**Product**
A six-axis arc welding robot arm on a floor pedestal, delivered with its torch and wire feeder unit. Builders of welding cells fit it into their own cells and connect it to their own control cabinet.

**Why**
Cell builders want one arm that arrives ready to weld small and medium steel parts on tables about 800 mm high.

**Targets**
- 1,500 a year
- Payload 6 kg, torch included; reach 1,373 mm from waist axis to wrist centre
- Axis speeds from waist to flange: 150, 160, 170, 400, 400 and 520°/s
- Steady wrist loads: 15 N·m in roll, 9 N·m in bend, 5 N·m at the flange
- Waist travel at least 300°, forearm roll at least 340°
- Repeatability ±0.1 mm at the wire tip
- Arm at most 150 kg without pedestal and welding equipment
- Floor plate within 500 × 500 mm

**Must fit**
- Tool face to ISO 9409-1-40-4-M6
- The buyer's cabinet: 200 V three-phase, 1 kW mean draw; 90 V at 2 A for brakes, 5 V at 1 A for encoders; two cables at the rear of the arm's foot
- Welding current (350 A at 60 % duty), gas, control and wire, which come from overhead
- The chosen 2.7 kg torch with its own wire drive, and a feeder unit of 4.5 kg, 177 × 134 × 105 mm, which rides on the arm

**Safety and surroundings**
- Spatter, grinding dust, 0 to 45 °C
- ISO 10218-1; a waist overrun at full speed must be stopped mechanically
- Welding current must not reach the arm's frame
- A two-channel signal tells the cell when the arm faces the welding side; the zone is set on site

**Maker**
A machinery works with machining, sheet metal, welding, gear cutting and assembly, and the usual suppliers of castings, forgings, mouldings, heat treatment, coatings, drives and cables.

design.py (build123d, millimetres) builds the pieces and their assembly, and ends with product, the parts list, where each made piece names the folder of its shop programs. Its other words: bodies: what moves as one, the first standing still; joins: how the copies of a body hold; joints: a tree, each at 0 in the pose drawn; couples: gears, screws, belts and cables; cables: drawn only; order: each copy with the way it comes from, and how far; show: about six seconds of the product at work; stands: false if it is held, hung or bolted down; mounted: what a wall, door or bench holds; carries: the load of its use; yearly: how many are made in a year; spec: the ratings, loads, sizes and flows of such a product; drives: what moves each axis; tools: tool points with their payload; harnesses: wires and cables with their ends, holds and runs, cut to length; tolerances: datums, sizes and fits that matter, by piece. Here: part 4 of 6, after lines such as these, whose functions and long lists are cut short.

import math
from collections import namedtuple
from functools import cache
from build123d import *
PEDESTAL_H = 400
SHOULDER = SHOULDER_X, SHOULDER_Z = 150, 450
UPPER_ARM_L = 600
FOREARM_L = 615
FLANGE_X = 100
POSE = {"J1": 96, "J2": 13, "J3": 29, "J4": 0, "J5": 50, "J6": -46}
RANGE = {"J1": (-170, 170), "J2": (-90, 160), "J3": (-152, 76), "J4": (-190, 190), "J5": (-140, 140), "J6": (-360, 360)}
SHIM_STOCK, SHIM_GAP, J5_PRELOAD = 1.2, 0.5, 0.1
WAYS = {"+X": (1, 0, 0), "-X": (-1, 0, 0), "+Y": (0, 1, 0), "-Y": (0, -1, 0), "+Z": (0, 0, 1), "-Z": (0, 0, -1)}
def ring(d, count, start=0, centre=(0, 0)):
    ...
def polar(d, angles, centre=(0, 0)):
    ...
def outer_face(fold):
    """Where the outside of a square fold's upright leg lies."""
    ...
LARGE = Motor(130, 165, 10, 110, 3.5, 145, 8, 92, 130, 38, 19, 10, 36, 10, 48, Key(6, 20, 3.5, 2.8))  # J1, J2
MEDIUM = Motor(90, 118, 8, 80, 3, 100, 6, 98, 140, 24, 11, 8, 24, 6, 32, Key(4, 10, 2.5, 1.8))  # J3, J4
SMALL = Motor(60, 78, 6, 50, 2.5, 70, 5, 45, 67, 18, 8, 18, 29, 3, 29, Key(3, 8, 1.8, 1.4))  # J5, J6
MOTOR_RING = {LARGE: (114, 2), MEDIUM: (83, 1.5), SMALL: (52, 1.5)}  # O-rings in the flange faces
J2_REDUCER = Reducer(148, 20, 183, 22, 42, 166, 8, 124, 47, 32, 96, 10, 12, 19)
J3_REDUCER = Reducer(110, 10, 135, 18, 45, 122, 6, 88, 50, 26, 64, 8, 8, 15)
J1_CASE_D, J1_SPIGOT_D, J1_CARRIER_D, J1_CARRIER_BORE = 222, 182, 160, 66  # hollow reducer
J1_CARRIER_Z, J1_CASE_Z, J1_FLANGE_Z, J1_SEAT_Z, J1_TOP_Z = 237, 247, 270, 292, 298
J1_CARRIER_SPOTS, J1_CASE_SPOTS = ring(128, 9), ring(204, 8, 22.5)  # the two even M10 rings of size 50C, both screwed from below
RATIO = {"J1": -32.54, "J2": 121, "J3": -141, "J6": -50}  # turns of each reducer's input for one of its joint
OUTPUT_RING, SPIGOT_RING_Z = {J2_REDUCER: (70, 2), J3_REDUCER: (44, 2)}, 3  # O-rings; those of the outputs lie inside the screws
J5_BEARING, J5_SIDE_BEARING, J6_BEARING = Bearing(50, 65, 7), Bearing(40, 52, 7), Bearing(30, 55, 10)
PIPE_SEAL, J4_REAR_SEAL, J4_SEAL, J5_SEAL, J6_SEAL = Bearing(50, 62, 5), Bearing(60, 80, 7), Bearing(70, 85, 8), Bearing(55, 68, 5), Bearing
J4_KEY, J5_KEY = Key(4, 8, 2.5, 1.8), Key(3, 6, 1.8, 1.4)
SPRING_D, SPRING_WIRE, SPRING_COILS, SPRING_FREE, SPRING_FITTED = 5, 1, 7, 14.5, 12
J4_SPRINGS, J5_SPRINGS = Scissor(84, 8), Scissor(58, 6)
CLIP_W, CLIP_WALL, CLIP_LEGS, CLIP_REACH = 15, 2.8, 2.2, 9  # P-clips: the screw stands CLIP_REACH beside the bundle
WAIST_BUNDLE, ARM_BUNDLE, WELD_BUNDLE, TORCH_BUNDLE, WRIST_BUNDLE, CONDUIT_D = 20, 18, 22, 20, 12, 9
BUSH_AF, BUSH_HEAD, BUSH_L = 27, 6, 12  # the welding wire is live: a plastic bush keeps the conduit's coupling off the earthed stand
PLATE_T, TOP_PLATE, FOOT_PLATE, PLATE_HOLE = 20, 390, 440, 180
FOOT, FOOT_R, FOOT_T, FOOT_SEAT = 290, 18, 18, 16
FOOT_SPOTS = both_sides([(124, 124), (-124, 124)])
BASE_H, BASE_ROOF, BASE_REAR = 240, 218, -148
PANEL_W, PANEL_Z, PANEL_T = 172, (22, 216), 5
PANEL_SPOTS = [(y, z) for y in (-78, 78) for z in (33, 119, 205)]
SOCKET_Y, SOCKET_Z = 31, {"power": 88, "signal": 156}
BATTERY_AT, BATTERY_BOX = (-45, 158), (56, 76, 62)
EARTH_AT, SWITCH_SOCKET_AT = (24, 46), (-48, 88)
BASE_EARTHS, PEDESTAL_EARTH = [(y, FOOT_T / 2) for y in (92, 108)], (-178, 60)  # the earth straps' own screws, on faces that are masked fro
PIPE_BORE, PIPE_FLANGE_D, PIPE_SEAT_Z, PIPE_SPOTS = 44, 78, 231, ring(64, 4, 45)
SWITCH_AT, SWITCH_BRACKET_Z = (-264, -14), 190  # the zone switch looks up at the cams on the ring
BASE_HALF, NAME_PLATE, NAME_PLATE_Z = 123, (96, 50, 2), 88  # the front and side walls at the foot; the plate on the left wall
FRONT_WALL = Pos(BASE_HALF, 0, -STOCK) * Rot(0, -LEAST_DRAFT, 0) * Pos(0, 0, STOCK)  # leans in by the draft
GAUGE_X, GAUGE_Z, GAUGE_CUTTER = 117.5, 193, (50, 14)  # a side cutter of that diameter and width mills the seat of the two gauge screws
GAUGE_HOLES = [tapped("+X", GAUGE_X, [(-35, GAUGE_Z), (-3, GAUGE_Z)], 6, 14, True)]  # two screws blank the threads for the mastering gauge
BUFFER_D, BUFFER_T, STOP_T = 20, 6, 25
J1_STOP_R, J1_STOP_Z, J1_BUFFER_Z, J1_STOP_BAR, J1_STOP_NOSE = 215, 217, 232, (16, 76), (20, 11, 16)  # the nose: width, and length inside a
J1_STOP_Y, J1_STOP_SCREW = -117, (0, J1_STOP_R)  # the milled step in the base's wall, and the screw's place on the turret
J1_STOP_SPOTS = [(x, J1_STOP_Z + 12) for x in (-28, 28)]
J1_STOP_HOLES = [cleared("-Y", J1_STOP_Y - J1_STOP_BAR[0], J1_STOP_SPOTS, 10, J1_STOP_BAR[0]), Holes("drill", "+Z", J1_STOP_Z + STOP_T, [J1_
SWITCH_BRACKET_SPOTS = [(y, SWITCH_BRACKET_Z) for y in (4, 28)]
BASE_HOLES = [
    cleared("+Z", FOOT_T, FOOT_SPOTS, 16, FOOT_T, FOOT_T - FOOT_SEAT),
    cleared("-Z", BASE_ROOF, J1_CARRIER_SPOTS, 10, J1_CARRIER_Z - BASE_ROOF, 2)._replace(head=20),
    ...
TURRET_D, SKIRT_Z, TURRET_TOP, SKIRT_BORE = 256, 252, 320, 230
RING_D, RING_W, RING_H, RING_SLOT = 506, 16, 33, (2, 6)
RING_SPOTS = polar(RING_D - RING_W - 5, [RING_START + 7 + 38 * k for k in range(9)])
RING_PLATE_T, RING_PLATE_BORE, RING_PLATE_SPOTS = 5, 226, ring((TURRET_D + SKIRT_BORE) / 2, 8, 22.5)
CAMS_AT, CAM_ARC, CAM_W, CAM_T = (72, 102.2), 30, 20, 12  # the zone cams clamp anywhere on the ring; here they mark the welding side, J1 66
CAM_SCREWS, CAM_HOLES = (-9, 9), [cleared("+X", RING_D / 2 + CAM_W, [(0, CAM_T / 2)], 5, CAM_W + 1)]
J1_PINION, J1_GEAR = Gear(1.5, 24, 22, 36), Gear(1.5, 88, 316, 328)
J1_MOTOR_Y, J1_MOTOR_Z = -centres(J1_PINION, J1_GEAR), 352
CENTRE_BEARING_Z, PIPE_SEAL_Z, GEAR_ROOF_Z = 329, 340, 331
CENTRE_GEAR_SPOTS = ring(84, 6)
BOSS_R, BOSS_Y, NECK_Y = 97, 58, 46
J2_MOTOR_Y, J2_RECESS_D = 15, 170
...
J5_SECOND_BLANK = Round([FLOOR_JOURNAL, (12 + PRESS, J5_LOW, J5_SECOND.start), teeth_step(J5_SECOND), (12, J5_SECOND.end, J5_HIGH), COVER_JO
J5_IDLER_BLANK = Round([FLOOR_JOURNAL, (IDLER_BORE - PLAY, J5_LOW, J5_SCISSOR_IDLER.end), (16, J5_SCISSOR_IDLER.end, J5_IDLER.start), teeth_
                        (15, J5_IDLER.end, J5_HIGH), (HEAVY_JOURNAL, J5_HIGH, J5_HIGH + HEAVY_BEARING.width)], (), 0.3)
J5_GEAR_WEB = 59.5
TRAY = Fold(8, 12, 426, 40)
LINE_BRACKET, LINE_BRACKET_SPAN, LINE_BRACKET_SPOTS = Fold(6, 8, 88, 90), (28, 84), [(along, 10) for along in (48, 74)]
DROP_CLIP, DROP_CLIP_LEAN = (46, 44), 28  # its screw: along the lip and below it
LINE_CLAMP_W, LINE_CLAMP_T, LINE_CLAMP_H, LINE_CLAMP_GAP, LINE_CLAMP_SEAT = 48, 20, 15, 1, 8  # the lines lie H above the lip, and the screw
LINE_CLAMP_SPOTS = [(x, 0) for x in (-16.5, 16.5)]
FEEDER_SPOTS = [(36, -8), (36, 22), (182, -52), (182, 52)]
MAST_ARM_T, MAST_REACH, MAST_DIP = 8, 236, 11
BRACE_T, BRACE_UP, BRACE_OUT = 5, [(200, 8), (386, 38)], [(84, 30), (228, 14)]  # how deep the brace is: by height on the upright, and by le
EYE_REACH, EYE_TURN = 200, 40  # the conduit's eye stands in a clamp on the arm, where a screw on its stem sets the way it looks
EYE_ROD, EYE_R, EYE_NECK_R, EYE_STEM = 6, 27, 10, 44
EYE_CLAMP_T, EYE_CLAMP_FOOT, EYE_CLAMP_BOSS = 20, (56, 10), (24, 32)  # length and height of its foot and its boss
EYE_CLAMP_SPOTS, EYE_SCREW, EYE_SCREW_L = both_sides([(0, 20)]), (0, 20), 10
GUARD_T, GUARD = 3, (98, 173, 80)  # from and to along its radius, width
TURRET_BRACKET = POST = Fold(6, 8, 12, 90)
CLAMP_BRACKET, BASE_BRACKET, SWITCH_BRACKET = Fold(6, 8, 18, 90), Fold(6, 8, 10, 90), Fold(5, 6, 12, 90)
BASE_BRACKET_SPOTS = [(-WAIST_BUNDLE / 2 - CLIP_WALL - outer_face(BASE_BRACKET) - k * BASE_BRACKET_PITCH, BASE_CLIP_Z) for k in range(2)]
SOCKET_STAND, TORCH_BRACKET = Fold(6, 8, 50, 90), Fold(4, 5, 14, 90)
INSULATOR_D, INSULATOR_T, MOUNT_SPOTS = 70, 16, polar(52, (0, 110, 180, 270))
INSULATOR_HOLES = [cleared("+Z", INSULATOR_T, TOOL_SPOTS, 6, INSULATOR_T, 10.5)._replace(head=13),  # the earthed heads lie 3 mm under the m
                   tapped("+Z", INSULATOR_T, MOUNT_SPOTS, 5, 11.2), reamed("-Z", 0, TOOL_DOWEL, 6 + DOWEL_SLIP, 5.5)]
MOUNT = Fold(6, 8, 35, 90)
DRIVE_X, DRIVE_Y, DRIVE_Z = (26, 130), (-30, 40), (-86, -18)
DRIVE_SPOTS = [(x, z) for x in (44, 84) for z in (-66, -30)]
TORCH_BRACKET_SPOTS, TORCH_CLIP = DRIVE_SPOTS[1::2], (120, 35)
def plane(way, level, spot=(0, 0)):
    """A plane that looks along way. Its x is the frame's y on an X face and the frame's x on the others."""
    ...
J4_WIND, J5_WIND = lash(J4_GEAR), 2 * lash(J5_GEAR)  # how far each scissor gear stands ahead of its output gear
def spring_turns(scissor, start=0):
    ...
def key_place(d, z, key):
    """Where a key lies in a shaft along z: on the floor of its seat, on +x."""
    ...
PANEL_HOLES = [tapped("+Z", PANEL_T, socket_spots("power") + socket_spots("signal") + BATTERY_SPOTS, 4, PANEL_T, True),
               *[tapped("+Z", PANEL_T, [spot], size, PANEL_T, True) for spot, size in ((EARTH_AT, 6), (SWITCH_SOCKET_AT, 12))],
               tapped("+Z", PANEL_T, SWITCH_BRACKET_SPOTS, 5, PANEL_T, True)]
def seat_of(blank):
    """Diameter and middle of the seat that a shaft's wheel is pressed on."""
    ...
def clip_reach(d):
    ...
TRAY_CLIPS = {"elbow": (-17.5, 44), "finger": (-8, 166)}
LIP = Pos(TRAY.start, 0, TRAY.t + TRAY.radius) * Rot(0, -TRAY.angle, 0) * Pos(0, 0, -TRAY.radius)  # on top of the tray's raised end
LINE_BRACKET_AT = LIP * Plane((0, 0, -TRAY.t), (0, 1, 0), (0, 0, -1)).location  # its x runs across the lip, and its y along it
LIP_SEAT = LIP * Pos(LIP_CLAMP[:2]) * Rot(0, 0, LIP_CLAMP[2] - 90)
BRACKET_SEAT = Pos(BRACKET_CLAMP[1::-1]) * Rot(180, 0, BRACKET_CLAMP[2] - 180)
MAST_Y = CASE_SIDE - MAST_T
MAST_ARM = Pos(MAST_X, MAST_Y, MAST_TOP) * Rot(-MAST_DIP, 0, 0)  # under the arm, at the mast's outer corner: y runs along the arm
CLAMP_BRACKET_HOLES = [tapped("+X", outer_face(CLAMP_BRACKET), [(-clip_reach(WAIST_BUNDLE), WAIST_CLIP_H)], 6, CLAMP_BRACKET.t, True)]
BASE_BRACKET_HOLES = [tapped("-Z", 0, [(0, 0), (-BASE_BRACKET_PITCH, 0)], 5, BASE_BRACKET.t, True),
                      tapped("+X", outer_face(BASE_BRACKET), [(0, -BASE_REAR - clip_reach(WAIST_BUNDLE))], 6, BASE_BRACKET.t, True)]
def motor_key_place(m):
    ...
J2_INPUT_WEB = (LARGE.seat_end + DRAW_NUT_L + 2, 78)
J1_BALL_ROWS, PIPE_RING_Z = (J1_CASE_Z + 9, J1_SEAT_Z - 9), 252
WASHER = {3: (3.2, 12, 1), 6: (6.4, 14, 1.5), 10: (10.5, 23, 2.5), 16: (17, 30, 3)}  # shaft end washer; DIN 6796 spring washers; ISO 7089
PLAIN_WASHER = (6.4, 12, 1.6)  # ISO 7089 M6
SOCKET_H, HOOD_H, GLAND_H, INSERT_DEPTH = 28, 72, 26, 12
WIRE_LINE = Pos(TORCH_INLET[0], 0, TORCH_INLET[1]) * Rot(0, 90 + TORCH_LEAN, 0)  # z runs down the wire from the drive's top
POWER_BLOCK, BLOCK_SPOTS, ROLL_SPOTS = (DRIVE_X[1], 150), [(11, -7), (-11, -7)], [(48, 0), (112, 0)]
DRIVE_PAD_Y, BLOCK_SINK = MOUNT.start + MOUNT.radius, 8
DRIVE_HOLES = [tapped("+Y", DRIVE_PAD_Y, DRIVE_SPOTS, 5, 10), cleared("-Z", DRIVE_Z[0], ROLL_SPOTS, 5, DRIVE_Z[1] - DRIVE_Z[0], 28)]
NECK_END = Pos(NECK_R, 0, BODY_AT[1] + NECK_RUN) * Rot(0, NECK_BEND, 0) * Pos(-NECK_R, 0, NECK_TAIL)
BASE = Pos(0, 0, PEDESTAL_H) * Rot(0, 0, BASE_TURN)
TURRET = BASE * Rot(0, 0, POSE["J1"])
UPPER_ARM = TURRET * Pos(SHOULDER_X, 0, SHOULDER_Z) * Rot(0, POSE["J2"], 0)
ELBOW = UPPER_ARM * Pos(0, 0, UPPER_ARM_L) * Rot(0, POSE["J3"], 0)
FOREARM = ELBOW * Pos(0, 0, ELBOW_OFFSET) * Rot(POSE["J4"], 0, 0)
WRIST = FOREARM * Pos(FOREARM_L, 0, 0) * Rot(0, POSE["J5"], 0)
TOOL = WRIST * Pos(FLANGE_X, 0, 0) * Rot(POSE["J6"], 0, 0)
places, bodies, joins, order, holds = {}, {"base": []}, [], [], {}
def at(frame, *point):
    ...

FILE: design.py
def toward(frame, way):
    return list((frame * Pos(WAYS.get(way, way))).position - frame.position)


def on(frame, way, level, spot=(0, 0), turn=0):
    return frame * plane(way, level, spot).location * Rot(0, 0, turn)


def put(piece, body, *where):
    """Places copies of a piece on a body, and gives their names."""
    first = len(places.setdefault(piece, [])) + 1
    places[piece] += where
    names = [f"{piece}-{first + k}" for k in range(len(where))]
    bodies.setdefault(body, []).extend(names)
    return names


def fit(copies, frame=None, way="+Z", travel=80):
    """A step of assembly: the copies come from that way of the frame."""
    return {"put": copies, "from": toward(frame, way), "travel": travel} if frame else {"put": copies}


def aside(name, steps, frame, way, travel=120):
    """A group that is built on the bench and then fitted as one."""
    return [{"group": name, "steps": steps}, fit(["@" + name], frame, way, travel)]


def join(kind, copies, other):
    joins.extend([copy, other, kind] for copy in copies)
    return copies


def screws(piece, body, frame, way, level, spots):
    # All go in with medium threadlocker, which also seals the J3, J4 and J5 motors' screws; it isn't listed as a join
    return fit(put(piece, body, *[on(frame, way, level, spot) for spot in spots]), frame, way, int(piece.rpartition("x")[2]) + 2)


def plugs(piece, body, frame, way, level, spots, into):
    step = screws(piece, body, frame, way, level, spots)
    join("glue", step["put"], into)  # soft thread sealant, which lets a grease plug out again
    return step


def dowels(piece, body, frame, way, level, spots, into):
    return fit(join("press", put(piece, body, *[on(frame, way, level, spot) for spot in spots]), into), frame, way, 20)


def bearing(name, place, turning, shaft, housed):
    """Both rings of a bearing: the inner is pressed on its shaft, on the turning body, and the outer lies in the housing's."""
    return join("press", put(name + " inner ring", turning, place), shaft) + put(name + " outer ring", housed, place)


def seal(name, body, place, into):
    return join("press", put(name, body, place), into)


def o_ring(size, body, place):
    return put(f"O-ring {size[0]}x{size[1]}", body, place)


def clip(name, d, body, frame, screw, up, side, piece="Screw M6x10", travel=12):
    """A P-clip, closed round the bundle that lies on that side of its screw. Notes the hold for the harness."""
    place = frame * Plane(screw, -Vector(WAYS.get(side, side)), WAYS[up]).location
    copy = put(f"P-clip {d}", body, place)
    holds[name] = {"by": copy[0], "at": at(place, -clip_reach(d), 0, d / 2 + CLIP_WALL), "along": toward(place, "+Y"), "after": copy[0]}
    return [fit(copy, place, "+Z", travel)] + ([screws(piece, body, place, "+Z", CLIP_LEGS, [(0, 0)])] if piece else [])


def line_cap(name, body, place):
    """The cap of a line clamp, which two screws draw down on the lines. Notes the hold for the harness."""
    copy = put("Line cap", body, place)
    holds[name] = {"by": copy[0], "at": at(place, 0, 0, 0), "along": toward(place, "-Z"), "after": copy[0]}
    return [fit(copy, place, "+Y", 20), screws("Screw M5x30", body, place, "+Y", LINE_CLAMP_SEAT, LINE_CLAMP_SPOTS)]


def lower_clip(name, body, frame, up, level, spot):
    """The arm's harness is clipped under a standoff."""
    return [*clip(name, ARM_BUNDLE, body, frame, tuple(plane(up, level, spot).origin), up, "+X", None), fit(put("Standoff", body, on(frame, up, level + CLIP_LEGS, spot, 30)), frame, up)]


def upper_clip(name, d, side, body, frame, up, level, spot):
    """A welding line is clipped on top of the standoff."""
    return clip(name, d, body, frame, tuple(plane(up, level + CLIP_LEGS + STANDOFF_L, spot).origin), up, side)


MOTOR_NAME = {LARGE: "Large motor", MEDIUM: "Medium motor", SMALL: "Small motor"}
motors = {}


def motor(axis, m, body, place, pinion, phase=0):
    """The bench steps for a motor: its O-ring, its key, and the pinion that it turns."""
    name, rotor, shaft = MOTOR_NAME[m], axis + " rotor", place * Rot(0, 0, phase)
    unit = {part: put(f"{name} {part}", body, place)[0] for part in ("stator", "brake", "encoder")} | {"rotor": put(name + " rotor", rotor, shaft)[0]}
    motors[axis] = unit | {"size": m, "place": place, "body": body}
    steps = [fit(list(unit.values())), fit(put(f"Key {m.key.side}x{m.key.length}", rotor, shaft * motor_key_place(m)), shaft, "+X", 15),
             fit(o_ring(MOTOR_RING[m], body, place * Pos(0, 0, -0.3 * MOTOR_RING[m][1])), place)]
    if axis == "J2":  # its long input gear is drawn on through a nut
        steps.append(fit(put("Draw nut", rotor, shaft * Pos(0, 0, m.seat_end - 0.2)), shaft))
    steps.append(fit(put(pinion, rotor, shaft), shaft))
    if axis == "J2":
        return steps + [screws("Screw M6x20", rotor, shaft, "+Z", J2_INPUT_WEB[1], [(0, 0)])]
    end = m.seat_end + WASHER[m.thread][2]
    steps.append(fit(put(f"Washer M{m.thread}", rotor, shaft * Pos(0, 0, m.seat_end)), shaft))
    return steps + [screws("Screw M3x8", rotor, shaft, "+Z", end, [(0, 0)]) if m == SMALL else fit(put(f"Nut M{m.thread}", rotor, shaft * Pos(0, 0, end)), shaft)]


def mounted_motor(axis, m, body, place, pinion, screw, phase=0, corners=(45, 135, 225, 315)):
    return [*aside(axis + " motor", motor(axis, m, body, place, pinion, phase), place, "-Z"), screws(screw, body, place, "-Z", -m.flange, polar(m.circle, corners))]


def reducer(axis, r, case_body, case_place, carrier_body, carrier_place, screw):
    unit = put(axis + " reducer case", case_body, case_place) + put(axis + " reducer carrier", carrier_body, carrier_place)
    steps = [fit(unit), fit(o_ring((r.spigot - 3, 2), case_body, case_place * Pos(0, 0, -SPIGOT_RING_Z)), case_place, "-Z"),
             fit(o_ring(OUTPUT_RING[r], carrier_body, carrier_place * Pos(0, 0, r.output - 0.3 * OUTPUT_RING[r][1])), case_place)]
    return [*aside(axis + " reducer", steps, case_place, "+Z"), screws(screw, case_body, case_place, "+Z", r.flange, ring(r.circle, 12))]


def meshed(gear, phase, centre, other, other_centre):
    """The angle at which the other gear's teeth fall between this one's."""
    line = math.degrees(math.atan2(other_centre[1] - centre[1], other_centre[0] - centre[0]))
    return (line + 180 + 180 / other.teeth + (line - phase) * gear.teeth / other.teeth) % (360 / other.teeth)


def with_wheel(shaft, place, blank, key, wheel, wheel_z=0, wheel_from="-Z"):
    """A pinion shaft with its keyed and pressed wheel; the shaft's name is its body's too."""
    copy = put(shaft, shaft, place)
    return [fit(copy), fit(put(f"Key {key.side}x{key.length}", shaft, place * key_place(*seat_of(blank), key)), place, "+X", 15),
            fit(join("press", put(wheel, shaft, place * Pos(0, 0, wheel_z)), copy[0]), place, wheel_from)]


def shaft_assembly(shaft, place, blank, housed, steps):
    """A gear shaft on the bench. Its bearings are pressed on last, by their inner rings, and later slide into their seats."""
    ends = [fit(bearing("Bearing 6001" if d == HEAVY_JOURNAL else "Bearing 6900", place * Pos(0, 0, start), shaft, shaft + "-1", housed), place, side)
            for (d, start, _), side in ((blank.outside[0], "-Z"), (blank.outside[-1], "+Z"))]
    return {"group": shaft + " assembly", "steps": steps + ends}


def pinion_assembly(shaft, place, blank, housed, *wheel, **more):
    return shaft_assembly(shaft, place, blank, housed, with_wheel(shaft, place, blank, *wheel, **more))


def gear_springs(scissor, body, place, face, side):
    seats = [on(place * Rot(0, 0, turn), "+Y", -SPRING_FITTED / 2, (scissor.circle / 2, face)) for turn in spring_turns(scissor)]
    return fit(put("Gear spring", body, *seats), place, side, 45)


def buffers(body, frame, axis, level, spot, block):
    return [fit(join("glue", put("Buffer", body, on(frame, sign + axis, side * level, spot)), block), frame, sign + axis, 10) for sign, side in (("+", 1), ("-", -1))]


# ---------------------------------------------------------------- pedestal and base
PANEL = on(BASE, "+X", BASE_REAR - PANEL_T)
PANEL_FACE = BASE_REAR - PANEL_T
SENSOR_AT = on(BASE, "-Z", SWITCH_BRACKET_Z + outer_face(SWITCH_BRACKET) - SWITCH_BRACKET.t, SWITCH_AT)
BASE_BRACKET_AT = BASE * Plane((BASE_REAR, *BASE_BRACKET_SPOTS[0]), (0, 1, 0), (1, 0, 0)).location
LEFT_WALL = BASE * Rot(0, 0, 90) * FRONT_WALL
order += [
    fit(put("Pedestal foot", "base", BASE * Pos(0, 0, -PEDESTAL_H))),
    fit(join("weld", put("Pedestal column", "base", BASE * Pos(0, 0, PLATE_T - PEDESTAL_H)), "Pedestal foot-1"), BASE),  # MAG fillet welds all round
    fit(join("weld", put("Pedestal top", "base", BASE), "Pedestal column-1"), BASE),
]
base_unit = [
    fit(put("Base", "base", BASE)),
    fit(join("glue", put("Name plate", "base", on(LEFT_WALL, "+X", 0, (0, NAME_PLATE_Z))), "Base-1"), LEFT_WALL, "+X"),
    screws("Screw M6x10", "base", BASE, "+X", GAUGE_X, GAUGE_HOLES[0].spots),
    fit(put("J1 stop", "base", BASE), BASE, "-Y"),
    screws("Screw M10x35", "base", BASE, "-Y", J1_STOP_HOLES[0].level, J1_STOP_SPOTS),  # class 12.9: a crash pulls at one of them with 29 kN
    *buffers("base", BASE, "X", J1_STOP_NOSE[0] / 2, (-J1_STOP_R, J1_BUFFER_Z), "J1 stop-1"),
    fit(put("Cable pipe", "base", BASE), BASE),
    screws("Screw M5x16", "base", BASE, "+Z", J1_CARRIER_Z, PIPE_SPOTS),
]

# ---------------------------------------------------------------- J1
J1_MOTOR = on(TURRET, "-Z", J1_MOTOR_Z, (0, J1_MOTOR_Y), 180)
WAIST_BRACKET_AT = TURRET * Plane((0, TURRET_CLAMP_SPOTS[0][1], J1_MOTOR_Z), (0, -1, 0), (0, 0, 1)).location
TURRET_BRACKET_TOP = TURRET_BRACKET_Z + outer_face(TURRET_BRACKET)
RING_UNDERSIDE = SKIRT_Z - RING_PLATE_T
cam_ring = [
    fit(put("Ring plate", "turret", TURRET * Pos(0, 0, RING_UNDERSIDE))),
    fit(put("Cam ring", "turret", TURRET * Pos(0, 0, SKIRT_Z)), BASE),
    screws("Button screw M6x14", "turret", TURRET, "-Z", RING_UNDERSIDE, RING_SPOTS),
]
for angle in CAMS_AT:
    cam = TURRET * Pos(0, 0, SKIRT_Z + (RING_H - CAM_T) / 2) * Rot(0, 0, angle)
    nuts = [on(cam * Rot(0, 0, turn), "+X", RING_D / 2 - RING_SLOT[0], (0, CAM_T / 2)) for turn in CAM_SCREWS]
    cam_ring += [*[fit(put("Hammer nut", "turret", nut), nut, "+Z", 20) | {"turn": {"at": at(nut, 0, 0, 0), "axis": toward(nut, "+Z"), "angle": 90}} for nut in nuts],
                 fit(put("Zone cam", "turret", cam), cam, "+X"),
                 *[screws("Screw M5x25", "turret", nut, "+Z", RING_SLOT[0] + CAM_W, [(0, 0)]) for nut in nuts]]
j1_reducer = [
    fit(put("J1 reducer case", "turret", TURRET) + put("J1 reducer carrier", "base", BASE)),
    fit(o_ring((PIPE_SEAL.bore, 2), "base", BASE * Pos(0, 0, PIPE_RING_Z)), BASE, "-Z"),
    fit(o_ring((J1_SPIGOT_D - 3, 2), "turret", TURRET * Pos(0, 0, J1_SEAT_Z + SPIGOT_RING_Z)), BASE),
    *aside("centre gear", [  # its bearing is pressed on at the bench, with the input gear on the anvil
        fit(put("J1 reducer input", "J1 centre gear", TURRET)),
        fit(put("J1 centre gear", "J1 centre gear", TURRET), BASE),
        screws("Screw M5x16", "J1 centre gear", TURRET, "+Z", J1_GEAR.end - J1_GEAR_HOLES[0].sink, CENTRE_GEAR_SPOTS),
        fit(bearing("Centre bearing", TURRET * Pos(0, 0, CENTRE_BEARING_Z), "J1 centre gear", "J1 reducer input-1", "turret"), BASE),
    ], BASE, "+Z"),
]
waist_unit = [  # built upside down on the turret, then turned over and set on the pedestal
    fit(put("Turret", "turret", TURRET)),
    fit(seal("Pipe seal", "turret", on(TURRET, "-Z", PIPE_SEAL_Z + PIPE_SEAL.width), "Turret-1"), BASE, "-Z", 120),
    *aside("J1 reducer", j1_reducer, BASE, "-Z"),
    screws("Screw M10x40", "turret", TURRET, "-Z", J1_FLANGE_Z, J1_CASE_SPOTS),
    *aside("cam ring", cam_ring, BASE, "-Z"),
    screws("Button screw M5x12", "turret", TURRET, "-Z", RING_UNDERSIDE, RING_PLATE_SPOTS),
    fit(put("Washer M16", "turret", on(TURRET, "-Z", RING_UNDERSIDE, J1_STOP_SCREW)), BASE, "-Z"),
    screws("Screw M16x30", "turret", TURRET, "-Z", RING_UNDERSIDE - WASHER[16][2], [J1_STOP_SCREW]),  # tightened to 50 kN: a crash pulls at it with 28
    *aside("base unit", base_unit, BASE, "-Z"),
    screws("Screw M10x35", "base", BASE, "-Z", BASE_ROOF + BASE_HOLES[1].sink, J1_CARRIER_SPOTS),  # through the base's open foot
]

order += [
    *aside("waist unit", waist_unit, BASE, "+Z"),
    *[{"put": put(piece, "base", on(BASE, "+Z", level, spot)), "path": [toward(BASE, (0, 0, 45)), toward(BASE, (*spot, 0))]}  # in from the side, under the ring
      for piece, level in (("Washer M16", FOOT_SEAT), ("Screw M16x40", FOOT_SEAT + WASHER[16][2])) for spot in FOOT_SPOTS],
    plugs("Plug M10x10", "turret", TURRET, "-Y", 1 - TURRET_D / 2, [(0, GREASE_PORT_Z)], "Turret-1"),
    plugs("Plug M6x6", "turret", TURRET, "-Y", J2_MOTOR_Y, [J2_VENT], "Turret-1"),
    fit(put("Grease inlet", "turret", on(TURRET, "+Z", J1_MOTOR_Z, J1_INLET)), BASE),
    fit(put("Waist bracket", "turret", WAIST_BRACKET_AT), BASE),
    screws("Screw M6x14", "turret", TURRET, "+Z", J1_MOTOR_Z + CLAMP_BRACKET.t, TURRET_CLAMP_SPOTS),
    fit(put("Turret bracket", "turret", TURRET * Plane((0, TURRET_FLAT_Y, TURRET_BRACKET_Z), (0, 0, 1), (0, 1, 0)).location), TURRET, "+Y"),
    screws("Screw M6x16", "turret", TURRET, "+Y", TURRET_FLAT_Y + TURRET_BRACKET.t, TURRET_BRACKET_SPOTS),
]

# ---------------------------------------------------------------- J2
J2_MOTOR, J3_STOP_AT = on(TURRET, "+Y", J2_MOTOR_Y, SHOULDER, 90), on(UPPER_ARM, "-Y", ARM_NEAR, (0, UPPER_ARM_L), J3_STOP_TURN)
STAND = on(TURRET, "+Z", TURRET_BRACKET_TOP, STAND_SPOTS[0], 180)
STAND_PIECES = {"weld": "Weld socket", "gas": "Gas bulkhead", "control": "Control socket"}
order += [
    *reducer("J2", J2_REDUCER, "turret", on(TURRET, "+Y", BOSS_Y, SHOULDER), "upper arm", on(UPPER_ARM, "+Y", BOSS_Y), "Screw M8x35"),
    *aside("upper arm", [
        fit(put("Upper arm", "upper arm", UPPER_ARM)),
        fit(put("Stop block", "upper arm", on(UPPER_ARM, "-Y", ARM_NEAR)), UPPER_ARM, "-Y"),
        screws("Screw M10x20", "upper arm", UPPER_ARM, "-Y", ARM_NEAR - STOP_BLOCK[2] + STOP_HOLES[0].sink, STOP_SPOTS),
        fit(join("glue", put("Stop pad", "upper arm", on(UPPER_ARM, "-Y", ARM_NEAR - STOP_BLOCK[2] + STOP_PAD_T)), "Stop block-1"), UPPER_ARM, "-Y"),
        fit(put("J3 stop", "upper arm", J3_STOP_AT), J3_STOP_AT),
        screws("Screw M10x35", "upper arm", J3_STOP_AT, "+Z", STOP_T - J3_STOP_HOLES[0].sink, J3_STOP_HOLES[0].spots),
        *buffers("upper arm", J3_STOP_AT, "X", J3_STOP[0] / 2, (-J3_STOP_R, J3_BUFFER_H), "J3 stop-1"),
    ], TURRET, "+Y"),
    fit(put("J2 plate", "upper arm", on(UPPER_ARM, "+Y", ARM_FAR)), TURRET, "+Y"),
    screws("Screw M10x40", "upper arm", UPPER_ARM, "+Y", ARM_FAR + JOINT_PLATE_T, J2_OUTPUT_SPOTS),
    *mounted_motor("J2", LARGE, "turret", J2_MOTOR, "J2 reducer input", "Screw M8x20"),
    fit(put("Shoulder guard", "turret", on(TURRET, "-Y", GUARD_Y, SHOULDER, GUARD_TURN)), TURRET, "-Y", 15),
    screws("Button screw M5x12", "turret", TURRET, "-Y", GUARD_Y - GUARD_T, GUARD_SPOTS),
    fit(put("Cable post", "turret", TURRET * Pos(0, POST_Y, TURRET_BRACKET_TOP) * Rot(0, 0, 90)), BASE),
    screws("Screw M6x12", "turret", TURRET, "+Z", TURRET_BRACKET_TOP + POST.t, POST_SPOTS),
    fit(put("Socket stand", "turret", STAND), BASE),
    screws("Screw M6x12", "turret", TURRET, "+Z", TURRET_BRACKET_TOP + SOCKET_STAND.t, STAND_SPOTS),
    *[fit(put(piece, "turret", on(STAND, "+X", outer_face(SOCKET_STAND), (0, STAND_SOCKETS[line]))), STAND, "+X") for line, piece in STAND_PIECES.items()],
    fit(put("Weld socket nut", "turret", on(STAND, "-X", outer_face(SOCKET_STAND) - SOCKET_STAND.t, (0, STAND_SOCKETS["weld"]))), STAND, "-X", 20),
    *[fit(put(piece, "turret", on(STAND, "+X", outer_face(SOCKET_STAND) + out, (0, STAND_SOCKETS["wire"]))), STAND, "+X") for piece, out in (("Coupling bush", 0), ("Conduit coupling", BUSH_HEAD))],
]

# ---------------------------------------------------------------- J3 and the J4 gear case
J4_SECOND_PHASE = meshed(J4_GEAR, POSE["J4"] + J4_WIND / 2, J4_AXIS, J4_SECOND, J4_SECOND_AT)
J4_FIRST_PHASE = meshed(J4_WHEEL, J4_SECOND_PHASE, J4_SECOND_AT, J4_FIRST, J4_FIRST_AT)
J4_MOTOR_PHASE = meshed(J4_WHEEL, J4_FIRST_PHASE, J4_FIRST_AT, J4_PINION, J4_MOTOR_AT)
J4_SHAFTS = {"J4 first shaft": on(ELBOW, "+X", 0, J4_FIRST_AT, J4_FIRST_PHASE), "J4 second shaft": on(ELBOW, "+X", 0, J4_SECOND_AT, J4_SECOND_PHASE)}
J4_CASE, J4_OUTPUT = on(ELBOW, "+X", 0, J4_AXIS), on(FOREARM, "+X", 0)
J3_MOTOR, J4_MOTOR = on(ELBOW, "+Y", J3_MOTOR_Y, turn=-135), on(ELBOW, "+X", J4_MOTOR_X, J4_MOTOR_AT)
j4_gears = [  # meshed on the bench, and lowered into the case together
    pinion_assembly("J4 second shaft", J4_SHAFTS["J4 second shaft"], J4_SECOND_BLANK, "elbow", J4_KEY, "J4 wheel", J4_WHEEL_X[1]),
    fit(["@J4 second shaft assembly"]),
    pinion_assembly("J4 first shaft", J4_SHAFTS["J4 first shaft"], J4_FIRST_BLANK, "elbow", J4_KEY, "J4 wheel", J4_WHEEL_X[0]),
    fit(["@J4 first shaft assembly"], ELBOW, tuple((Vector(0, *J4_FIRST_AT) - Vector(0, *J4_SECOND_AT)).normalized())),
    *aside("J4 output", [
        fit(put("J4 output gear", "forearm", J4_OUTPUT)),
        gear_springs(J4_SPRINGS, "forearm", J4_OUTPUT, J4_GEAR.end, "+Z"),
        fit(put("J4 scissor gear", "forearm", J4_OUTPUT * Rot(0, 0, J4_WIND)), J4_CASE),
        fit(join("press", put("J4 keeper ring", "forearm", J4_OUTPUT), "J4 output gear-1"), J4_CASE),
    ], ELBOW, tuple((Vector(0, *J4_AXIS) - Vector(0, *J4_SECOND_AT)).normalized())),
]
order += [
    *aside("elbow", [
        fit(put("Elbow casing", "elbow", ELBOW)),
        *reducer("J3", J3_REDUCER, "elbow", on(ELBOW, "+Y", ELBOW_Y), "upper arm", on(UPPER_ARM, "+Y", ELBOW_Y, (0, UPPER_ARM_L)), "Screw M6x30"),
        fit(seal("J4 rear seal", "elbow", J4_CASE * Pos(0, 0, J4_HUB_X), "Elbow casing-1"), J4_CASE),
        *aside("J4 gears", j4_gears, J4_CASE, "+Z"),
        dowels("Dowel 5x16", "elbow", ELBOW, "+X", CASE_FRONT - 8.5, CASE_DOWELS, "Elbow casing-1"),
        fit(put("Gear case cover", "elbow", ELBOW), J4_CASE),  # on liquid sealant
        screws("Screw M5x16", "elbow", ELBOW, "+X", COVER_RIM_X - CASE_COVER_HOLES[0].sink, CASE_SPOTS),
        fit(bearing("J4 bearing", J4_CASE * Pos(0, 0, J4_BEARING_X), "forearm", "J4 output gear-1", "elbow"), J4_CASE),
        fit(join("press", put("J4 seal collar", "forearm", J4_OUTPUT), "J4 output gear-1"), J4_CASE),
        fit(put("J4 retainer", "elbow", J4_CASE), J4_CASE),  # it bears on the outer ring; liquid sealant fills the gap to the cover
        screws("Screw M5x16", "elbow", J4_CASE, "+Z", COVER_FRONT + J4_SEAL.width, RETAINER_SPOTS),
        fit(seal("J4 seal", "elbow", on(J4_CASE, "-Z", COVER_FRONT + J4_SEAL.width), "J4 retainer-1"), J4_CASE),
        fit(put("Grease inlet", "elbow", on(ELBOW, "+X", COVER_RIM_X, J4_INLET)), J4_CASE),
        plugs("Plug M6x6", "elbow", ELBOW, "+X", COVER_RIM_X, [J4_DRAIN], "Gear case cover-1"),
        plugs("Plug M6x6", "elbow", ELBOW, "-Y", J3_MOTOR_Y, [J3_VENT], "Elbow casing-1"),
    ], ELBOW, "-Y"),
    fit(put("J3 plate", "upper arm", on(UPPER_ARM, "+Y", ARM_FAR, (0, UPPER_ARM_L))), ELBOW, "+Y"),
    screws("Screw M8x30", "upper arm", UPPER_ARM, "+Y", ARM_FAR + JOINT_PLATE_T, J3_OUTPUT_SPOTS),
    fit(put("Grease inlet", "upper arm", *[on(UPPER_ARM, "+Y", ARM_FAR, (0, z)) for z in (0, UPPER_ARM_L)]), ELBOW, "+Y"),
    *mounted_motor("J3", MEDIUM, "elbow", J3_MOTOR, "J3 reducer input", "Screw M6x16"),
]

# ---------------------------------------------------------------- J6, J5 and the forearm
J6_CASE, J6_OUTPUT = on(WRIST, "+X", 0), on(WRIST, "+X", 0, turn=POSE["J6"])
J6_MOTOR, J5_MOTOR = on(WRIST, "+X", J6_MOTOR_X), on(FOREARM, "-Y", J5_MOTOR_Y, (J5_MOTOR_X, 0))
J5_CASE, J5_OUTPUT = on(FOREARM, "-Y", 0, (FOREARM_L, 0)), on(WRIST, "-Y", 0)
J5_IDLER_PHASE, J5_MEAN_PHASE, J5_SCISSOR_PHASE = [meshed(J5_GEAR, J5_WIND * k / 4 - POSE["J5"], J5_AXIS, J5_IDLER, (J5_IDLER_X, 0)) for k in (1, 2, 3)]
J5_SECOND_PHASE = meshed(J5_IDLER, J5_MEAN_PHASE, (J5_IDLER_X, 0), J5_SECOND, (J5_SECOND_X, 0))
J5_FIRST_PHASE = meshed(J5_SECOND_WHEEL, J5_SECOND_PHASE, (J5_SECOND_X, 0), J5_FIRST, (J5_FIRST_X, 0))
J5_MOTOR_PHASE = meshed(J5_FIRST_WHEEL, J5_FIRST_PHASE, (J5_FIRST_X, 0), J5_PINION, (J5_MOTOR_X, 0))
J5_SHAFTS = {name: on(FOREARM, "-Y", 0, spot, phase)
             for name, spot, phase in zip(("J5 first shaft", "J5 second shaft", "J5 idler"), J5_SHAFT_SPOTS, (J5_FIRST_PHASE, J5_SECOND_PHASE, J5_IDLER_PHASE))}
j5_gears = [  # meshed on the bench, and lowered into the case together
    pinion_assembly("J5 second shaft", J5_SHAFTS["J5 second shaft"], J5_SECOND_BLANK, "forearm", J5_KEY, "J5 second wheel"),
    fit(["@J5 second shaft assembly"]),
    pinion_assembly("J5 first shaft", J5_SHAFTS["J5 first shaft"], J5_FIRST_BLANK, "forearm", J5_KEY, "J5 first wheel", wheel_from="+Z"),
    fit(["@J5 first shaft assembly"], FOREARM, "-X"),
    shaft_assembly("J5 idler", J5_SHAFTS["J5 idler"], J5_IDLER_BLANK, "forearm", [
        fit(put("J5 idler", "J5 idler", J5_SHAFTS["J5 idler"])),
        fit(put("J5 scissor idler", "J5 idler", on(FOREARM, "-Y", 0, (J5_IDLER_X, 0), J5_SCISSOR_PHASE)), J5_CASE, "-Z"),
    ]),
    fit(["@J5 idler assembly"], FOREARM, "+X"),
]
flange_unit = [  # its faces meet metal to metal, on anaerobic flange sealant
    fit(put("J6 case", "wrist", WRIST)),
    fit(put("Circular spline", "wrist", J6_CASE), J6_CASE),
    screws("Screw M3x12", "wrist", J6_CASE, "+Z", SPLINE_X + SPLINE_W, SPLINE_SPOTS),
    fit(put("J6 bearing housing", "wrist", J6_CASE), J6_CASE),
    *aside("flange", [
        fit(put("Tool flange", "flange", J6_OUTPUT)),
        fit(bearing("J6 bearing", J6_CASE * Pos(0, 0, J6_BEARING_X), "flange", "Tool flange-1", "wrist"), J6_CASE, "-Z"),
        dowels("Dowel 6x10", "flange", J6_OUTPUT, "+Z", FLANGE_X - 5, TOOL_DOWEL, "Tool flange-1"),
        fit(put("J6 clamp disc", "flange", J6_OUTPUT), J6_CASE, "-Z"),
        fit(put("Flexspline", "flange", J6_OUTPUT), J6_CASE, "-Z"),
        screws("Screw M5x14", "flange", J6_OUTPUT, "-Z", CUP_X - CUP_BOSS, CUP_SPOTS),  # class 12.9 at 9 N m: they hold 57 N m on greasy faces
    ], J6_CASE, "+Z"),
    fit(put("J6 cap", "wrist", J6_CASE), J6_CASE),
    screws("Screw M4x45", "wrist", J6_CASE, "+Z", J6_FRONT - J6_CAP_HOLES[0].sink, J6_SPOTS),
    fit(seal("J6 seal", "wrist", on(J6_CASE, "-Z", J6_FRONT), "J6 cap-1"), J6_CASE),
    *mounted_motor("J6", SMALL, "wrist", J6_MOTOR, "Wave generator", "Screw M5x12"),
]
wrist = [
    fit(put("Wrist housing", "wrist", WRIST)),
    fit(join("press", put("J5 seal collar", "wrist", J5_OUTPUT), "Wrist housing-1"), J5_CASE),
    fit(bearing("Bearing 6808", on(FOREARM, "+Y", SIDE_BEARING_Y, (FOREARM_L, 0)), "wrist", "Wrist housing-1", "forearm"), J5_CASE, "-Z"),
    dowels("Dowel 4x10", "wrist", WRIST, "+X", WRIST_FRONT - 6, J6_CASE_DOWELS, "Wrist housing-1"),
    *aside("flange unit", flange_unit, J6_CASE, "+Z"),
    screws("Screw M5x30", "wrist", J6_CASE, "+Z", J6_CASE_X, J6_CASE_SPOTS),
]
order += [
    *aside("forearm", [
        fit(put("Forearm", "forearm", FOREARM)),
        fit(bearing("J5 bearing", J5_CASE * Pos(0, 0, -J5_BEARING_Y), "wrist", "Wrist housing-1", "forearm"), J5_CASE, "-Z"),
        fit(seal("J5 seal", "forearm", J5_CASE * Pos(0, 0, TINE_Y), "Forearm-1"), J5_CASE, "-Z"),
        *aside("wrist", wrist, J5_CASE, "-Z"),  # a sleeve backs the J5 bearing's inner ring from the gear side
        *aside("J5 gears", j5_gears, J5_CASE, "+Z"),
        *aside("J5 output", [
            fit(put("J5 final gear", "wrist", J5_OUTPUT)),
            gear_springs(J5_SPRINGS, "wrist", J5_OUTPUT, J5_GEAR.start, "-Z"),
            fit(put("J5 scissor gear", "wrist", J5_OUTPUT * Rot(0, 0, J5_WIND)), J5_CASE, "-Z"),
        ], J5_CASE, "+Z"),
        screws("Screw M5x20", "wrist", J5_OUTPUT, "+Z", J5_GEAR_WEB, J5_GEAR_SPOTS),
        *mounted_motor("J5", SMALL, "forearm", J5_MOTOR, "J5 pinion", "Screw M5x12", J5_MOTOR_PHASE),
        dowels("Dowel 4x10", "forearm", FOREARM, "-Y", GEAR_FACE_Y + 7, GEAR_COVER_DOWELS, "Forearm-1"),
        fit(put("Gear cover", "forearm", FOREARM), J5_CASE),  # on liquid sealant
        screws("Screw M5x12", "forearm", FOREARM, "-Y", GEAR_COVER_Y + GEAR_COVER_HOLES[0].sink, GEAR_COVER_SPOTS),
        plugs("Plug M6x6", "forearm", FOREARM, "-Y", GEAR_COVER_Y, GEAR_COVER_HOLES[1].spots, "Gear cover-1"),
        fit(put("Standoff", "forearm", on(FOREARM, "+Y", J5_MOTOR_Y, FOREARM_CLIP)), FOREARM, "+Y", 100),
        dowels("Dowel 4x10", "forearm", FOREARM, "+Y", TINE_Y - 7, SUPPORT_DOWELS, "Forearm-1"),
        fit(put("J5 shim", "forearm", on(FOREARM, "+Y", SIDE_BEARING_Y + J5_SIDE_BEARING.width - J5_PRELOAD / 2, J5_AXIS)), FOREARM, "+Y"),
        fit(put("Side support", "forearm", FOREARM), FOREARM, "+Y"),
        screws("Screw M5x20", "forearm", FOREARM, "+Y", SUPPORT_Y - SUPPORT_HOLES[0].sink, SUPPORT_SPOTS),
    ], FOREARM, "+X"),
    screws("Screw M6x80", "forearm", FOREARM, "-X", J4_HUB_X, FOREARM_SPOTS),
    *mounted_motor("J4", MEDIUM, "elbow", J4_MOTOR, "J4 pinion", "Screw M6x16", J4_MOTOR_PHASE, J4_MOTOR_CORNERS),
]
join("press", ["J5 bearing outer ring-1"], "Forearm-1")

# ---------------------------------------------------------------- welding equipment
TRAY_AT, TRAY_TOP = ELBOW * Pos(0, 0, CASE_TOP), CASE_TOP + TRAY.t
EYE_SEAT_AT = ELBOW * MAST_ARM * Pos(0, EYE_REACH, MAST_ARM_T)
EYE_CLAMP_AT, EYE_AT = on(EYE_SEAT_AT, "+X", 0), EYE_SEAT_AT * Rot(0, 0, EYE_TURN)
LINE_CLAMPS = {name: on(TRAY_AT * frame, "-Y", 0, (0, LINE_CLAMP_H)) for name, frame in (("tray", LIP_SEAT), ("lip", LINE_BRACKET_AT * BRACKET_SEAT))}
TOOL_FACE = on(TOOL, "+X", 0)
TORCH_BRACKET_AT = TOOL * Plane((0, outer_face(MOUNT), TORCH_BRACKET_SPOTS[0][1]), (0, 0, 1), (0, 1, 0)).location
order += [
    fit(put("Feeder tray", "elbow", TRAY_AT), ELBOW),
    screws("Screw M6x16", "elbow", ELBOW, "+Z", TRAY_TOP, TRAY_SPOTS),
    fit(put("Wire feeder", "elbow", ELBOW), ELBOW),
    screws("Button screw M6x16", "elbow", ELBOW, "-Z", CASE_TOP, FEEDER_SPOTS[2:]),
    {"put": screws("Button screw M6x16", "elbow", ELBOW, "-Z", CASE_TOP, FEEDER_SPOTS[:2])["put"], "path": [toward(ELBOW, (0, 0, -16)), toward(ELBOW, (-180, 0, 0))]},
    *aside("mast", [  # TIG fillet welds, painted afterwards
        fit(put("Conduit mast", "elbow", ELBOW)),
        fit(join("weld", put("Mast arm", "elbow", ELBOW * MAST_ARM), "Conduit mast-1"), ELBOW),
        fit(join("weld", join("weld", put("Mast brace", "elbow", on(ELBOW, "+X", MAST_X - BRACE_T / 2)), "Conduit mast-1"), "Mast arm-1"), ELBOW, "+X"),
    ], ELBOW, "-Y", 260),
    screws("Screw M6x20", "elbow", ELBOW, "-Y", MAST_Y, MAST_SPOTS),
    screws("Screw M6x16", "elbow", ELBOW, "-Y", MAST_Y, MAST_MIDDLE),
    fit(put("Eye clamp", "elbow", EYE_CLAMP_AT), EYE_SEAT_AT),
    screws("Screw M5x16", "elbow", EYE_SEAT_AT, "+Z", EYE_CLAMP_FOOT[1], EYE_CLAMP_SPOTS),
    fit(put("Conduit eye", "elbow", EYE_AT), EYE_SEAT_AT),
    screws(f"Screw M5x{EYE_SCREW_L}", "elbow", EYE_CLAMP_AT, "+Z", EYE_ROD / 2 + EYE_SCREW_L, [EYE_SCREW]),
    fit(put("Line bracket", "elbow", TRAY_AT * LINE_BRACKET_AT), ELBOW, "+Y"),
    screws("Screw M5x12", "elbow", TRAY_AT * LIP, "-Z", -TRAY.t - LINE_BRACKET.t, LINE_BRACKET_SPOTS),
    *[fit(put("Line saddle", "elbow", place), place, "+Y") for place in LINE_CLAMPS.values()],
    fit(put("Insulating disc", "flange", TOOL_FACE), TOOL_FACE),
    fit(put("Plain washer", "flange", *[on(TOOL_FACE, "+Z", INSULATOR_T - INSULATOR_HOLES[0].sink, spot) for spot in TOOL_SPOTS]), TOOL_FACE),
    screws("Screw M6x14", "flange", TOOL_FACE, "+Z", INSULATOR_T - INSULATOR_HOLES[0].sink + PLAIN_WASHER[2], TOOL_SPOTS),
    fit(put("Torch mount", "flange", TOOL_FACE * Pos(0, 0, INSULATOR_T)), TOOL_FACE),
    screws("Button screw M5x16", "flange", TOOL_FACE, "+Z", INSULATOR_T + MOUNT.t, MOUNT_SPOTS),
    *aside("torch", [
        fit(put("Roll cover", "flange", TOOL)),
        fit(put("Wire drive", "flange", TOOL), TOOL, "-Z"),
        screws("Screw M5x50", "flange", TOOL, "-Z", DRIVE_Z[0] + DRIVE_HOLES[1].sink, ROLL_SPOTS),
        fit(put("Power block", "flange", TOOL), TOOL, "+X"),
        screws("Screw M4x20", "flange", TOOL, "+X", POWER_BLOCK[1] - BLOCK_SINK, BLOCK_SPOTS),
        fit(put("Torch body", "flange", TOOL * WIRE_LINE), TOOL * WIRE_LINE),
        fit(put("Swan neck", "flange", TOOL * WIRE_LINE), TOOL * WIRE_LINE),
        fit(put("Gas nozzle", "flange", TOOL * WIRE_LINE * NECK_END), TOOL * WIRE_LINE * NECK_END),
        fit(put("Conduit inlet", "flange", TOOL * WIRE_LINE), TOOL * WIRE_LINE, "-Z"),
    ], TOOL, "-Y"),
    screws("Screw M5x12", "flange", TOOL, "+Y", outer_face(MOUNT), DRIVE_SPOTS[::2]),
    fit(put("Torch bracket", "flange", TORCH_BRACKET_AT), TOOL, "+Y"),
    screws("Screw M5x16", "flange", TOOL, "+Y", outer_face(MOUNT) + TORCH_BRACKET.t, TORCH_BRACKET_SPOTS),
]

# ---------------------------------------------------------------- clips, each closed after its harness is laid
STACKS = {"arm high": ("upper arm", UPPER_ARM, "+Y", ARM_CLIP_Y, ARM_CLIP_SPOTS[1]),
          "finger": ("elbow", ELBOW, "+Z", TRAY_TOP, TRAY_CLIPS["finger"]), "elbow": ("elbow", ELBOW, "+Z", TRAY_TOP, TRAY_CLIPS["elbow"])}
SADDLE, WRIST_CLIP = on(FOREARM, "+Y", CHANNEL_Y, SADDLE_AT), on(WRIST, "+Y", CHANNEL_Y, WRIST_CLIP_SPOT[0], -WRIST_CLIP_TURN)
holds["channel"] = {"by": "Lead clamp-1", "at": at(SADDLE, 0, 0, LEAD_D / 2), "along": toward(SADDLE, "+X"), "after": "Lead clamp-1"}
holds["wrist"] = {"by": "Wrist clip-1", "at": at(WRIST_CLIP, WRIST_CLIP_REACH, 0, LEAD_D / 2 + WRIST_CLIP_WALL), "along": toward(WRIST_CLIP, "+Y"), "after": "Wrist clip-1"}
ARM_LAID_AFTER = order[-1]["put"][0]

order += [
    *aside("connector panel", [
        fit(put("Connector panel", "base", PANEL)),
        fit(put("Base bracket", "base", BASE_BRACKET_AT), BASE, "+X"),
        screws("Screw M5x10", "base", BASE, "-X", PANEL_FACE, BASE_BRACKET_SPOTS),
        fit(put("Switch bracket", "base", BASE * Plane((PANEL_FACE, 0, SWITCH_BRACKET_Z), (0, 0, 1), (-1, 0, 0)).location), BASE, "-X"),
        screws("Screw M5x10", "base", BASE, "-X", PANEL_FACE - SWITCH_BRACKET.t, SWITCH_BRACKET_SPOTS),
        fit(put("Panel socket", "base", *[on(BASE, "-X", PANEL_FACE, (SOCKET_Y, z)) for z in SOCKET_Z.values()]), BASE, "-X"),
        fit(put("Battery box", "base", on(BASE, "-X", PANEL_FACE, BATTERY_AT)), BASE, "-X"),
        screws("Screw M4x8", "base", BASE, "-X", PANEL_FACE - 4, PANEL_HOLES[0].spots),
        earth_screw := screws("Screw M6x14", "base", BASE, "+X", BASE_REAR, [EARTH_AT]),  # one lug under its head, and the strap's under the nut
        earth_nut := fit(put("Nut M6", "base", on(BASE, "-X", PANEL_FACE, EARTH_AT)), BASE, "-X"),
        fit(put("Switch socket", "base", on(BASE, "-X", PANEL_FACE, SWITCH_SOCKET_AT)), BASE, "-X"),
        fit(put("Zone switch", "base", SENSOR_AT), BASE, "-Z", 20),  # set by its thread to 2.5 mm under the cams, and locked by its nut
        # The harness is plugged and clipped outside the window, and drawn up the pipe as the panel goes in.
        *clip("base", WAIST_BUNDLE, "base", BASE_BRACKET_AT, (outer_face(BASE_BRACKET), *BASE_BRACKET_HOLES[1].spots[0]), "+X", "+Z"),
    ], BASE, "-X", 200),
    screws("Screw M5x12", "base", BASE, "-X", PANEL_FACE, PANEL_SPOTS),
    *clip("waist", WAIST_BUNDLE, "turret", WAIST_BRACKET_AT, (outer_face(CLAMP_BRACKET), *CLAMP_BRACKET_HOLES[0].spots[0]), "+X", "+Y"),
    *mounted_motor("J1", LARGE, "turret", J1_MOTOR, "J1 pinion", "Screw M8x20", 180 / J1_PINION.teeth),  # it stands in front of the waist clip's screw
    *clip("rear", ARM_BUNDLE, "turret", TURRET, (*REAR_CLIP, REAR_CLIP_Z), "+Z", "-X"),
    *clip("turret", ARM_BUNDLE, "turret", TURRET, (LOOP_CLIP[0], POST_Y + outer_face(POST) - POST.t, TURRET_BRACKET_TOP + LOOP_CLIP[1]), "-Y", tuple(toward(Rot(0, -LOOP_CLIP_RISE, 0), "+Z"))),
    *clip("arm low", ARM_BUNDLE, "upper arm", UPPER_ARM, tuple(plane("+Y", ARM_CLIP_Y, ARM_CLIP_SPOTS[0]).origin), "+Y", "+X"),
    *[step for name, stack in STACKS.items() for step in lower_clip(name, *stack)],
    *clip("forearm", WRIST_BUNDLE, "forearm", FOREARM, (FOREARM_CLIP[0], J5_MOTOR_Y + STANDOFF_L, FOREARM_CLIP[1]), "+Y", "-Z", travel=80),
    fit(put("Wrist clip", "wrist", WRIST_CLIP), WRIST_CLIP),
    screws("Screw M3x8", "wrist", WRIST_CLIP, "+Z", 2 * WRIST_CLIP_WALL, [(0, 0)]),
    fit(put("Lead clamp", "forearm", SADDLE), SADDLE),
    screws("Screw M3x6", "forearm", FOREARM, "+Y", CHANNEL_Y + SADDLE_T, SADDLE_SPOTS),
]
LINES_LAID_AFTER = order[-1]["put"][0]
order += [
    *clip("post", WELD_BUNDLE, "turret", TURRET, (POST_CLIP[0], POST_Y + outer_face(POST), TURRET_BRACKET_TOP + POST_CLIP[1]), "+Y", (0.7, 0, 1)),
    *upper_clip("conduit", CONDUIT_D, "-X", *STACKS["arm high"]),
    *[step for name in ("finger", "elbow") for step in upper_clip(name + " weld", WELD_BUNDLE, "+X", *STACKS[name])],
    *[step for name, place in LINE_CLAMPS.items() for step in line_cap(name, "elbow", place)],
    *clip("drop", TORCH_BUNDLE, "elbow", TRAY_AT * LINE_BRACKET_AT, (outer_face(LINE_BRACKET), *DROP_CLIP), "+X", tuple(toward(Rot(DROP_CLIP_LEAN, 0, 0), "-Y"))),
    *clip("torch", TORCH_BUNDLE, "flange", TORCH_BRACKET_AT, (outer_face(TORCH_BRACKET), *TORCH_CLIP), "+X", "+Y"),
]

# ---------------------------------------------------------------- closing up over the harness
order += [
    fit(put("Side cover gasket", "forearm", on(FOREARM, "+Y", SUPPORT_Y)), FOREARM, "+Y"),
    fit(put("Side cover", "forearm", on(FOREARM, "+Y", SUPPORT_Y + GASKET_GAP)), FOREARM, "+Y"),
    screws("Button screw M4x8", "forearm", FOREARM, "+Y", SUPPORT_Y + GASKET_GAP + LID_T, LID_SPOTS),
    base_earths := screws("Screw M6x10", "base", BASE, "-X", BASE_REAR, BASE_EARTHS),
    pedestal_earth := screws("Screw M6x10", "base", BASE, "+Z", 0, [PEDESTAL_EARTH]),
    *[fit(put("Hood", "base", on(BASE, "-X", PANEL_FACE - SOCKET_H, (SOCKET_Y, z))), BASE, "-X") for z in SOCKET_Z.values()],
]


# ================================================================ joints and drives
def hinge(name, parent, child, place):
    return {"name": name, "type": "hinge", "on": parent, "moves": child, "at": at(place, 0, 0, 0), "axis": toward(place, "+Z")}


def main_axis(name, parent, child, place):
    return hinge(name, parent, child, place) | {"range": [end - POSE[name] for end in RANGE[name]]}


def spur(follows, gear, copy, drive, other, other_copy, sense=-1):
    return {"follows": follows, "drive": drive, "ratio": sense * other.teeth / gear.teeth, "between": [copy, other_copy]}


def unit(follows, axis, ratio, copy, other_copy):
    return {"follows": follows, "drive": axis, "ratio": ratio, "between": [copy, other_copy], "unit": True}


joints = [
    main_axis("J1", "base", "turret", on(BASE, "+Z", J1_SEAT_Z)),
    main_axis("J2", "turret", "upper arm", on(UPPER_ARM, "+Y", BOSS_Y)),
    main_axis("J3", "upper arm", "elbow", on(ELBOW, "+Y", ELBOW_Y)),
    main_axis("J4", "elbow", "forearm", on(FOREARM, "+X", J4_BEARING_X)),
    main_axis("J5", "forearm", "wrist", on(WRIST, "+Y", 0)),
    main_axis("J6", "wrist", "flange", on(WRIST, "+X", J6_CAP_X)),
    hinge("J1 centre gear", "turret", "J1 centre gear", on(TURRET, "+Z", J1_GEAR.start)),
    *[hinge(shaft, "elbow", shaft, place * Pos(0, 0, J4_FIRST.start)) for shaft, place in J4_SHAFTS.items()],
    *[hinge(shaft, "forearm", shaft, place * Pos(0, 0, J5_GEAR.start)) for shaft, place in J5_SHAFTS.items()],
    *[hinge(axis + " rotor", m["body"], axis + " rotor", m["place"]) for axis, m in motors.items()],
]
couples = [
    unit("J1 centre gear", "J1", RATIO["J1"], "J1 reducer input-1", "J1 reducer carrier-1"),
    spur("J1 rotor", J1_PINION, "J1 pinion-1", "J1 centre gear", J1_GEAR, "J1 centre gear-1", 1),  # the motor's axis looks down
    unit("J2 rotor", "J2", RATIO["J2"], "J2 reducer input-1", "J2 reducer carrier-1"),
    unit("J3 rotor", "J3", RATIO["J3"], "J3 reducer input-1", "J3 reducer carrier-1"),
    spur("J4 second shaft", J4_SECOND, "J4 second shaft-1", "J4", J4_GEAR, "J4 output gear-1"),
    spur("J4 first shaft", J4_FIRST, "J4 first shaft-1", "J4 second shaft", J4_WHEEL, "J4 wheel-1"),
    spur("J4 rotor", J4_PINION, "J4 pinion-1", "J4 first shaft", J4_WHEEL, "J4 wheel-2"),
    spur("J5 idler", J5_IDLER, "J5 idler-1", "J5", J5_GEAR, "J5 final gear-1", 1),  # the J5 shafts' axes look along -y
    spur("J5 second shaft", J5_SECOND, "J5 second shaft-1", "J5 idler", J5_IDLER, "J5 idler-1"),
    spur("J5 first shaft", J5_FIRST, "J5 first shaft-1", "J5 second shaft", J5_SECOND_WHEEL, "J5 second wheel-1"),
    spur("J5 rotor", J5_PINION, "J5 pinion-1", "J5 first shaft", J5_FIRST_WHEEL, "J5 first wheel-1"),
    unit("J6 rotor", "J6", RATIO["J6"], "Wave generator-1", "Flexspline-1"),
]
# Rated and peak N m and degrees a second at each joint: the lesser of the reducer's rating and motor torque x ratio x efficiency.
# Ratios: J1 119, J2 121, J3 141, J4 49, J5 52, J6 50.
DRIVES = {"J1": (490, 1225, 150), "J2": (600, 1500, 160), "J3": (225, 612, 170), "J4": (45, 90, 400), "J5": (22, 45, 400), "J6": (16, 34, 520)}


# ================================================================ wiring
# The cabinet, with the amplifier and the stop circuit, is left out: the arm has no boards, and its wiring ends at the base's sockets.
#   Rail                     Source                             Load, and what reaches it
#   200 V, 3 phases          one amplifier channel an axis      J1, J2 4.5 A (0.75 mm2); J3, J4 2 A (0.34); J5, J6 0.7 A (0.14); power socket
#   90 V DC, 2 A             the stop unit's brake outputs      six spring brakes of 0.2 A, 1.2 A together, through the motors' power plugs
#   5 V DC, 1 A              the amplifier's encoder inputs     six encoders of 0.1 A, each by a screened cable of three twisted pairs; signal socket
#   6 V DC, under 1 mA       four cells in the battery box      the encoders' turn counters, out and back by two splices inside the arm
#   24 V DC, 0.05 A          the stop unit's inputs             the zone switch's two channels, signal socket; the torch's shock sensor, control socket
#   24 V DC, 2 A             the welding supply's 24 V output   feed amplifier, wire drive and gas valve; control socket
#   welding current          the welding supply                 350 A at 60 % duty, 270 A without end; weld socket, feeder, torch; back by the cell's work lead
# Each rail has its fuse or breaker at its source. Every motor's earth is 0.75 mm2: 0.09 ohm to J6.
# The frame's earth goes from the power socket to the panel's stud, and on by straps to the base and to the pedestal.
# Welding current, gas, control and wire stay outside J1: the cell's leads hang in a free loop from overhead to the sockets on the turret's stand.
# From there the shielding gas goes by hoses through the feeder's valve to the torch.
# The stop buttons on cabinet and pendant open the amplifier's contactors and drop the brakes.
WELD_AMPS, WELD_TERMINAL = 270, {"amps": 350, "mm2": 95}
# Every motor has a power cable and an encoder cable, in spatter-proof polyurethane jackets that seal in the plugs' glands.
Cable = namedtuple("Cable", "kind d mm2 amps")
POWER_CABLE = {LARGE: Cable("6x0.75 robot cable", 7.6, 0.75, 4.5), MEDIUM: Cable("6x0.34 robot cable", 6.4, 0.34, 2), SMALL: Cable("5x0.14 robot cable", 4.2, 0.14, 0.7)}
ENCODER_CABLE, DATA_PAIR, EARTH_MM2 = Cable("6x0.08 screened robot cable", 4.3, 0.08, 0.1), Cable("2x0.08 screened robot cable", 1.8, 0.08, 0.02), 0.75
# The contacts that U, V, W, earth, brake + and brake - take in the 5 + PE power plugs. The earth contact leads and is bonded to the shell: the M23's third, the M17's sixth.
POWER_CONTACTS = {LARGE: (1, 2, 6, 3, 4, 5), MEDIUM: (1, 2, 3, 6, 4, 5)}
PLUG_EXITS = {"J1": (TURRET, "+Y", "+Y"), "J2": (TURRET, "-X", "-X"), "J3": (ELBOW, "+Y", "+Y"), "J4": (ELBOW, "-X", "-X")}  # the angled power and encoder plugs


def end(copy, by, frame, point, out, **more):
    ways = {word: toward(frame, more.pop(word)) for word in ("row", "along") if word in more}
    return {"on": copy, "by": by, "at": at(frame, *point), "out": toward(frame, out)} | ways | more


def way(frame, *points):
    return [at(frame, *point) for point in points]


def sleeved(*via):
    return {"via": list(via), "cover": "sleeve"}


def welding_ends(name, copy, frame, out, level, spots):
    face = {line: plane(out, level, spot).origin for line, spot in spots.items()}
    return {f"{name} {line}": end(copy, by, frame, face[line], out, **rating)
            for line, by, rating in (("power", "screw", WELD_TERMINAL), ("gas", "fitting", {}), ("control", "M12 8", {}))}
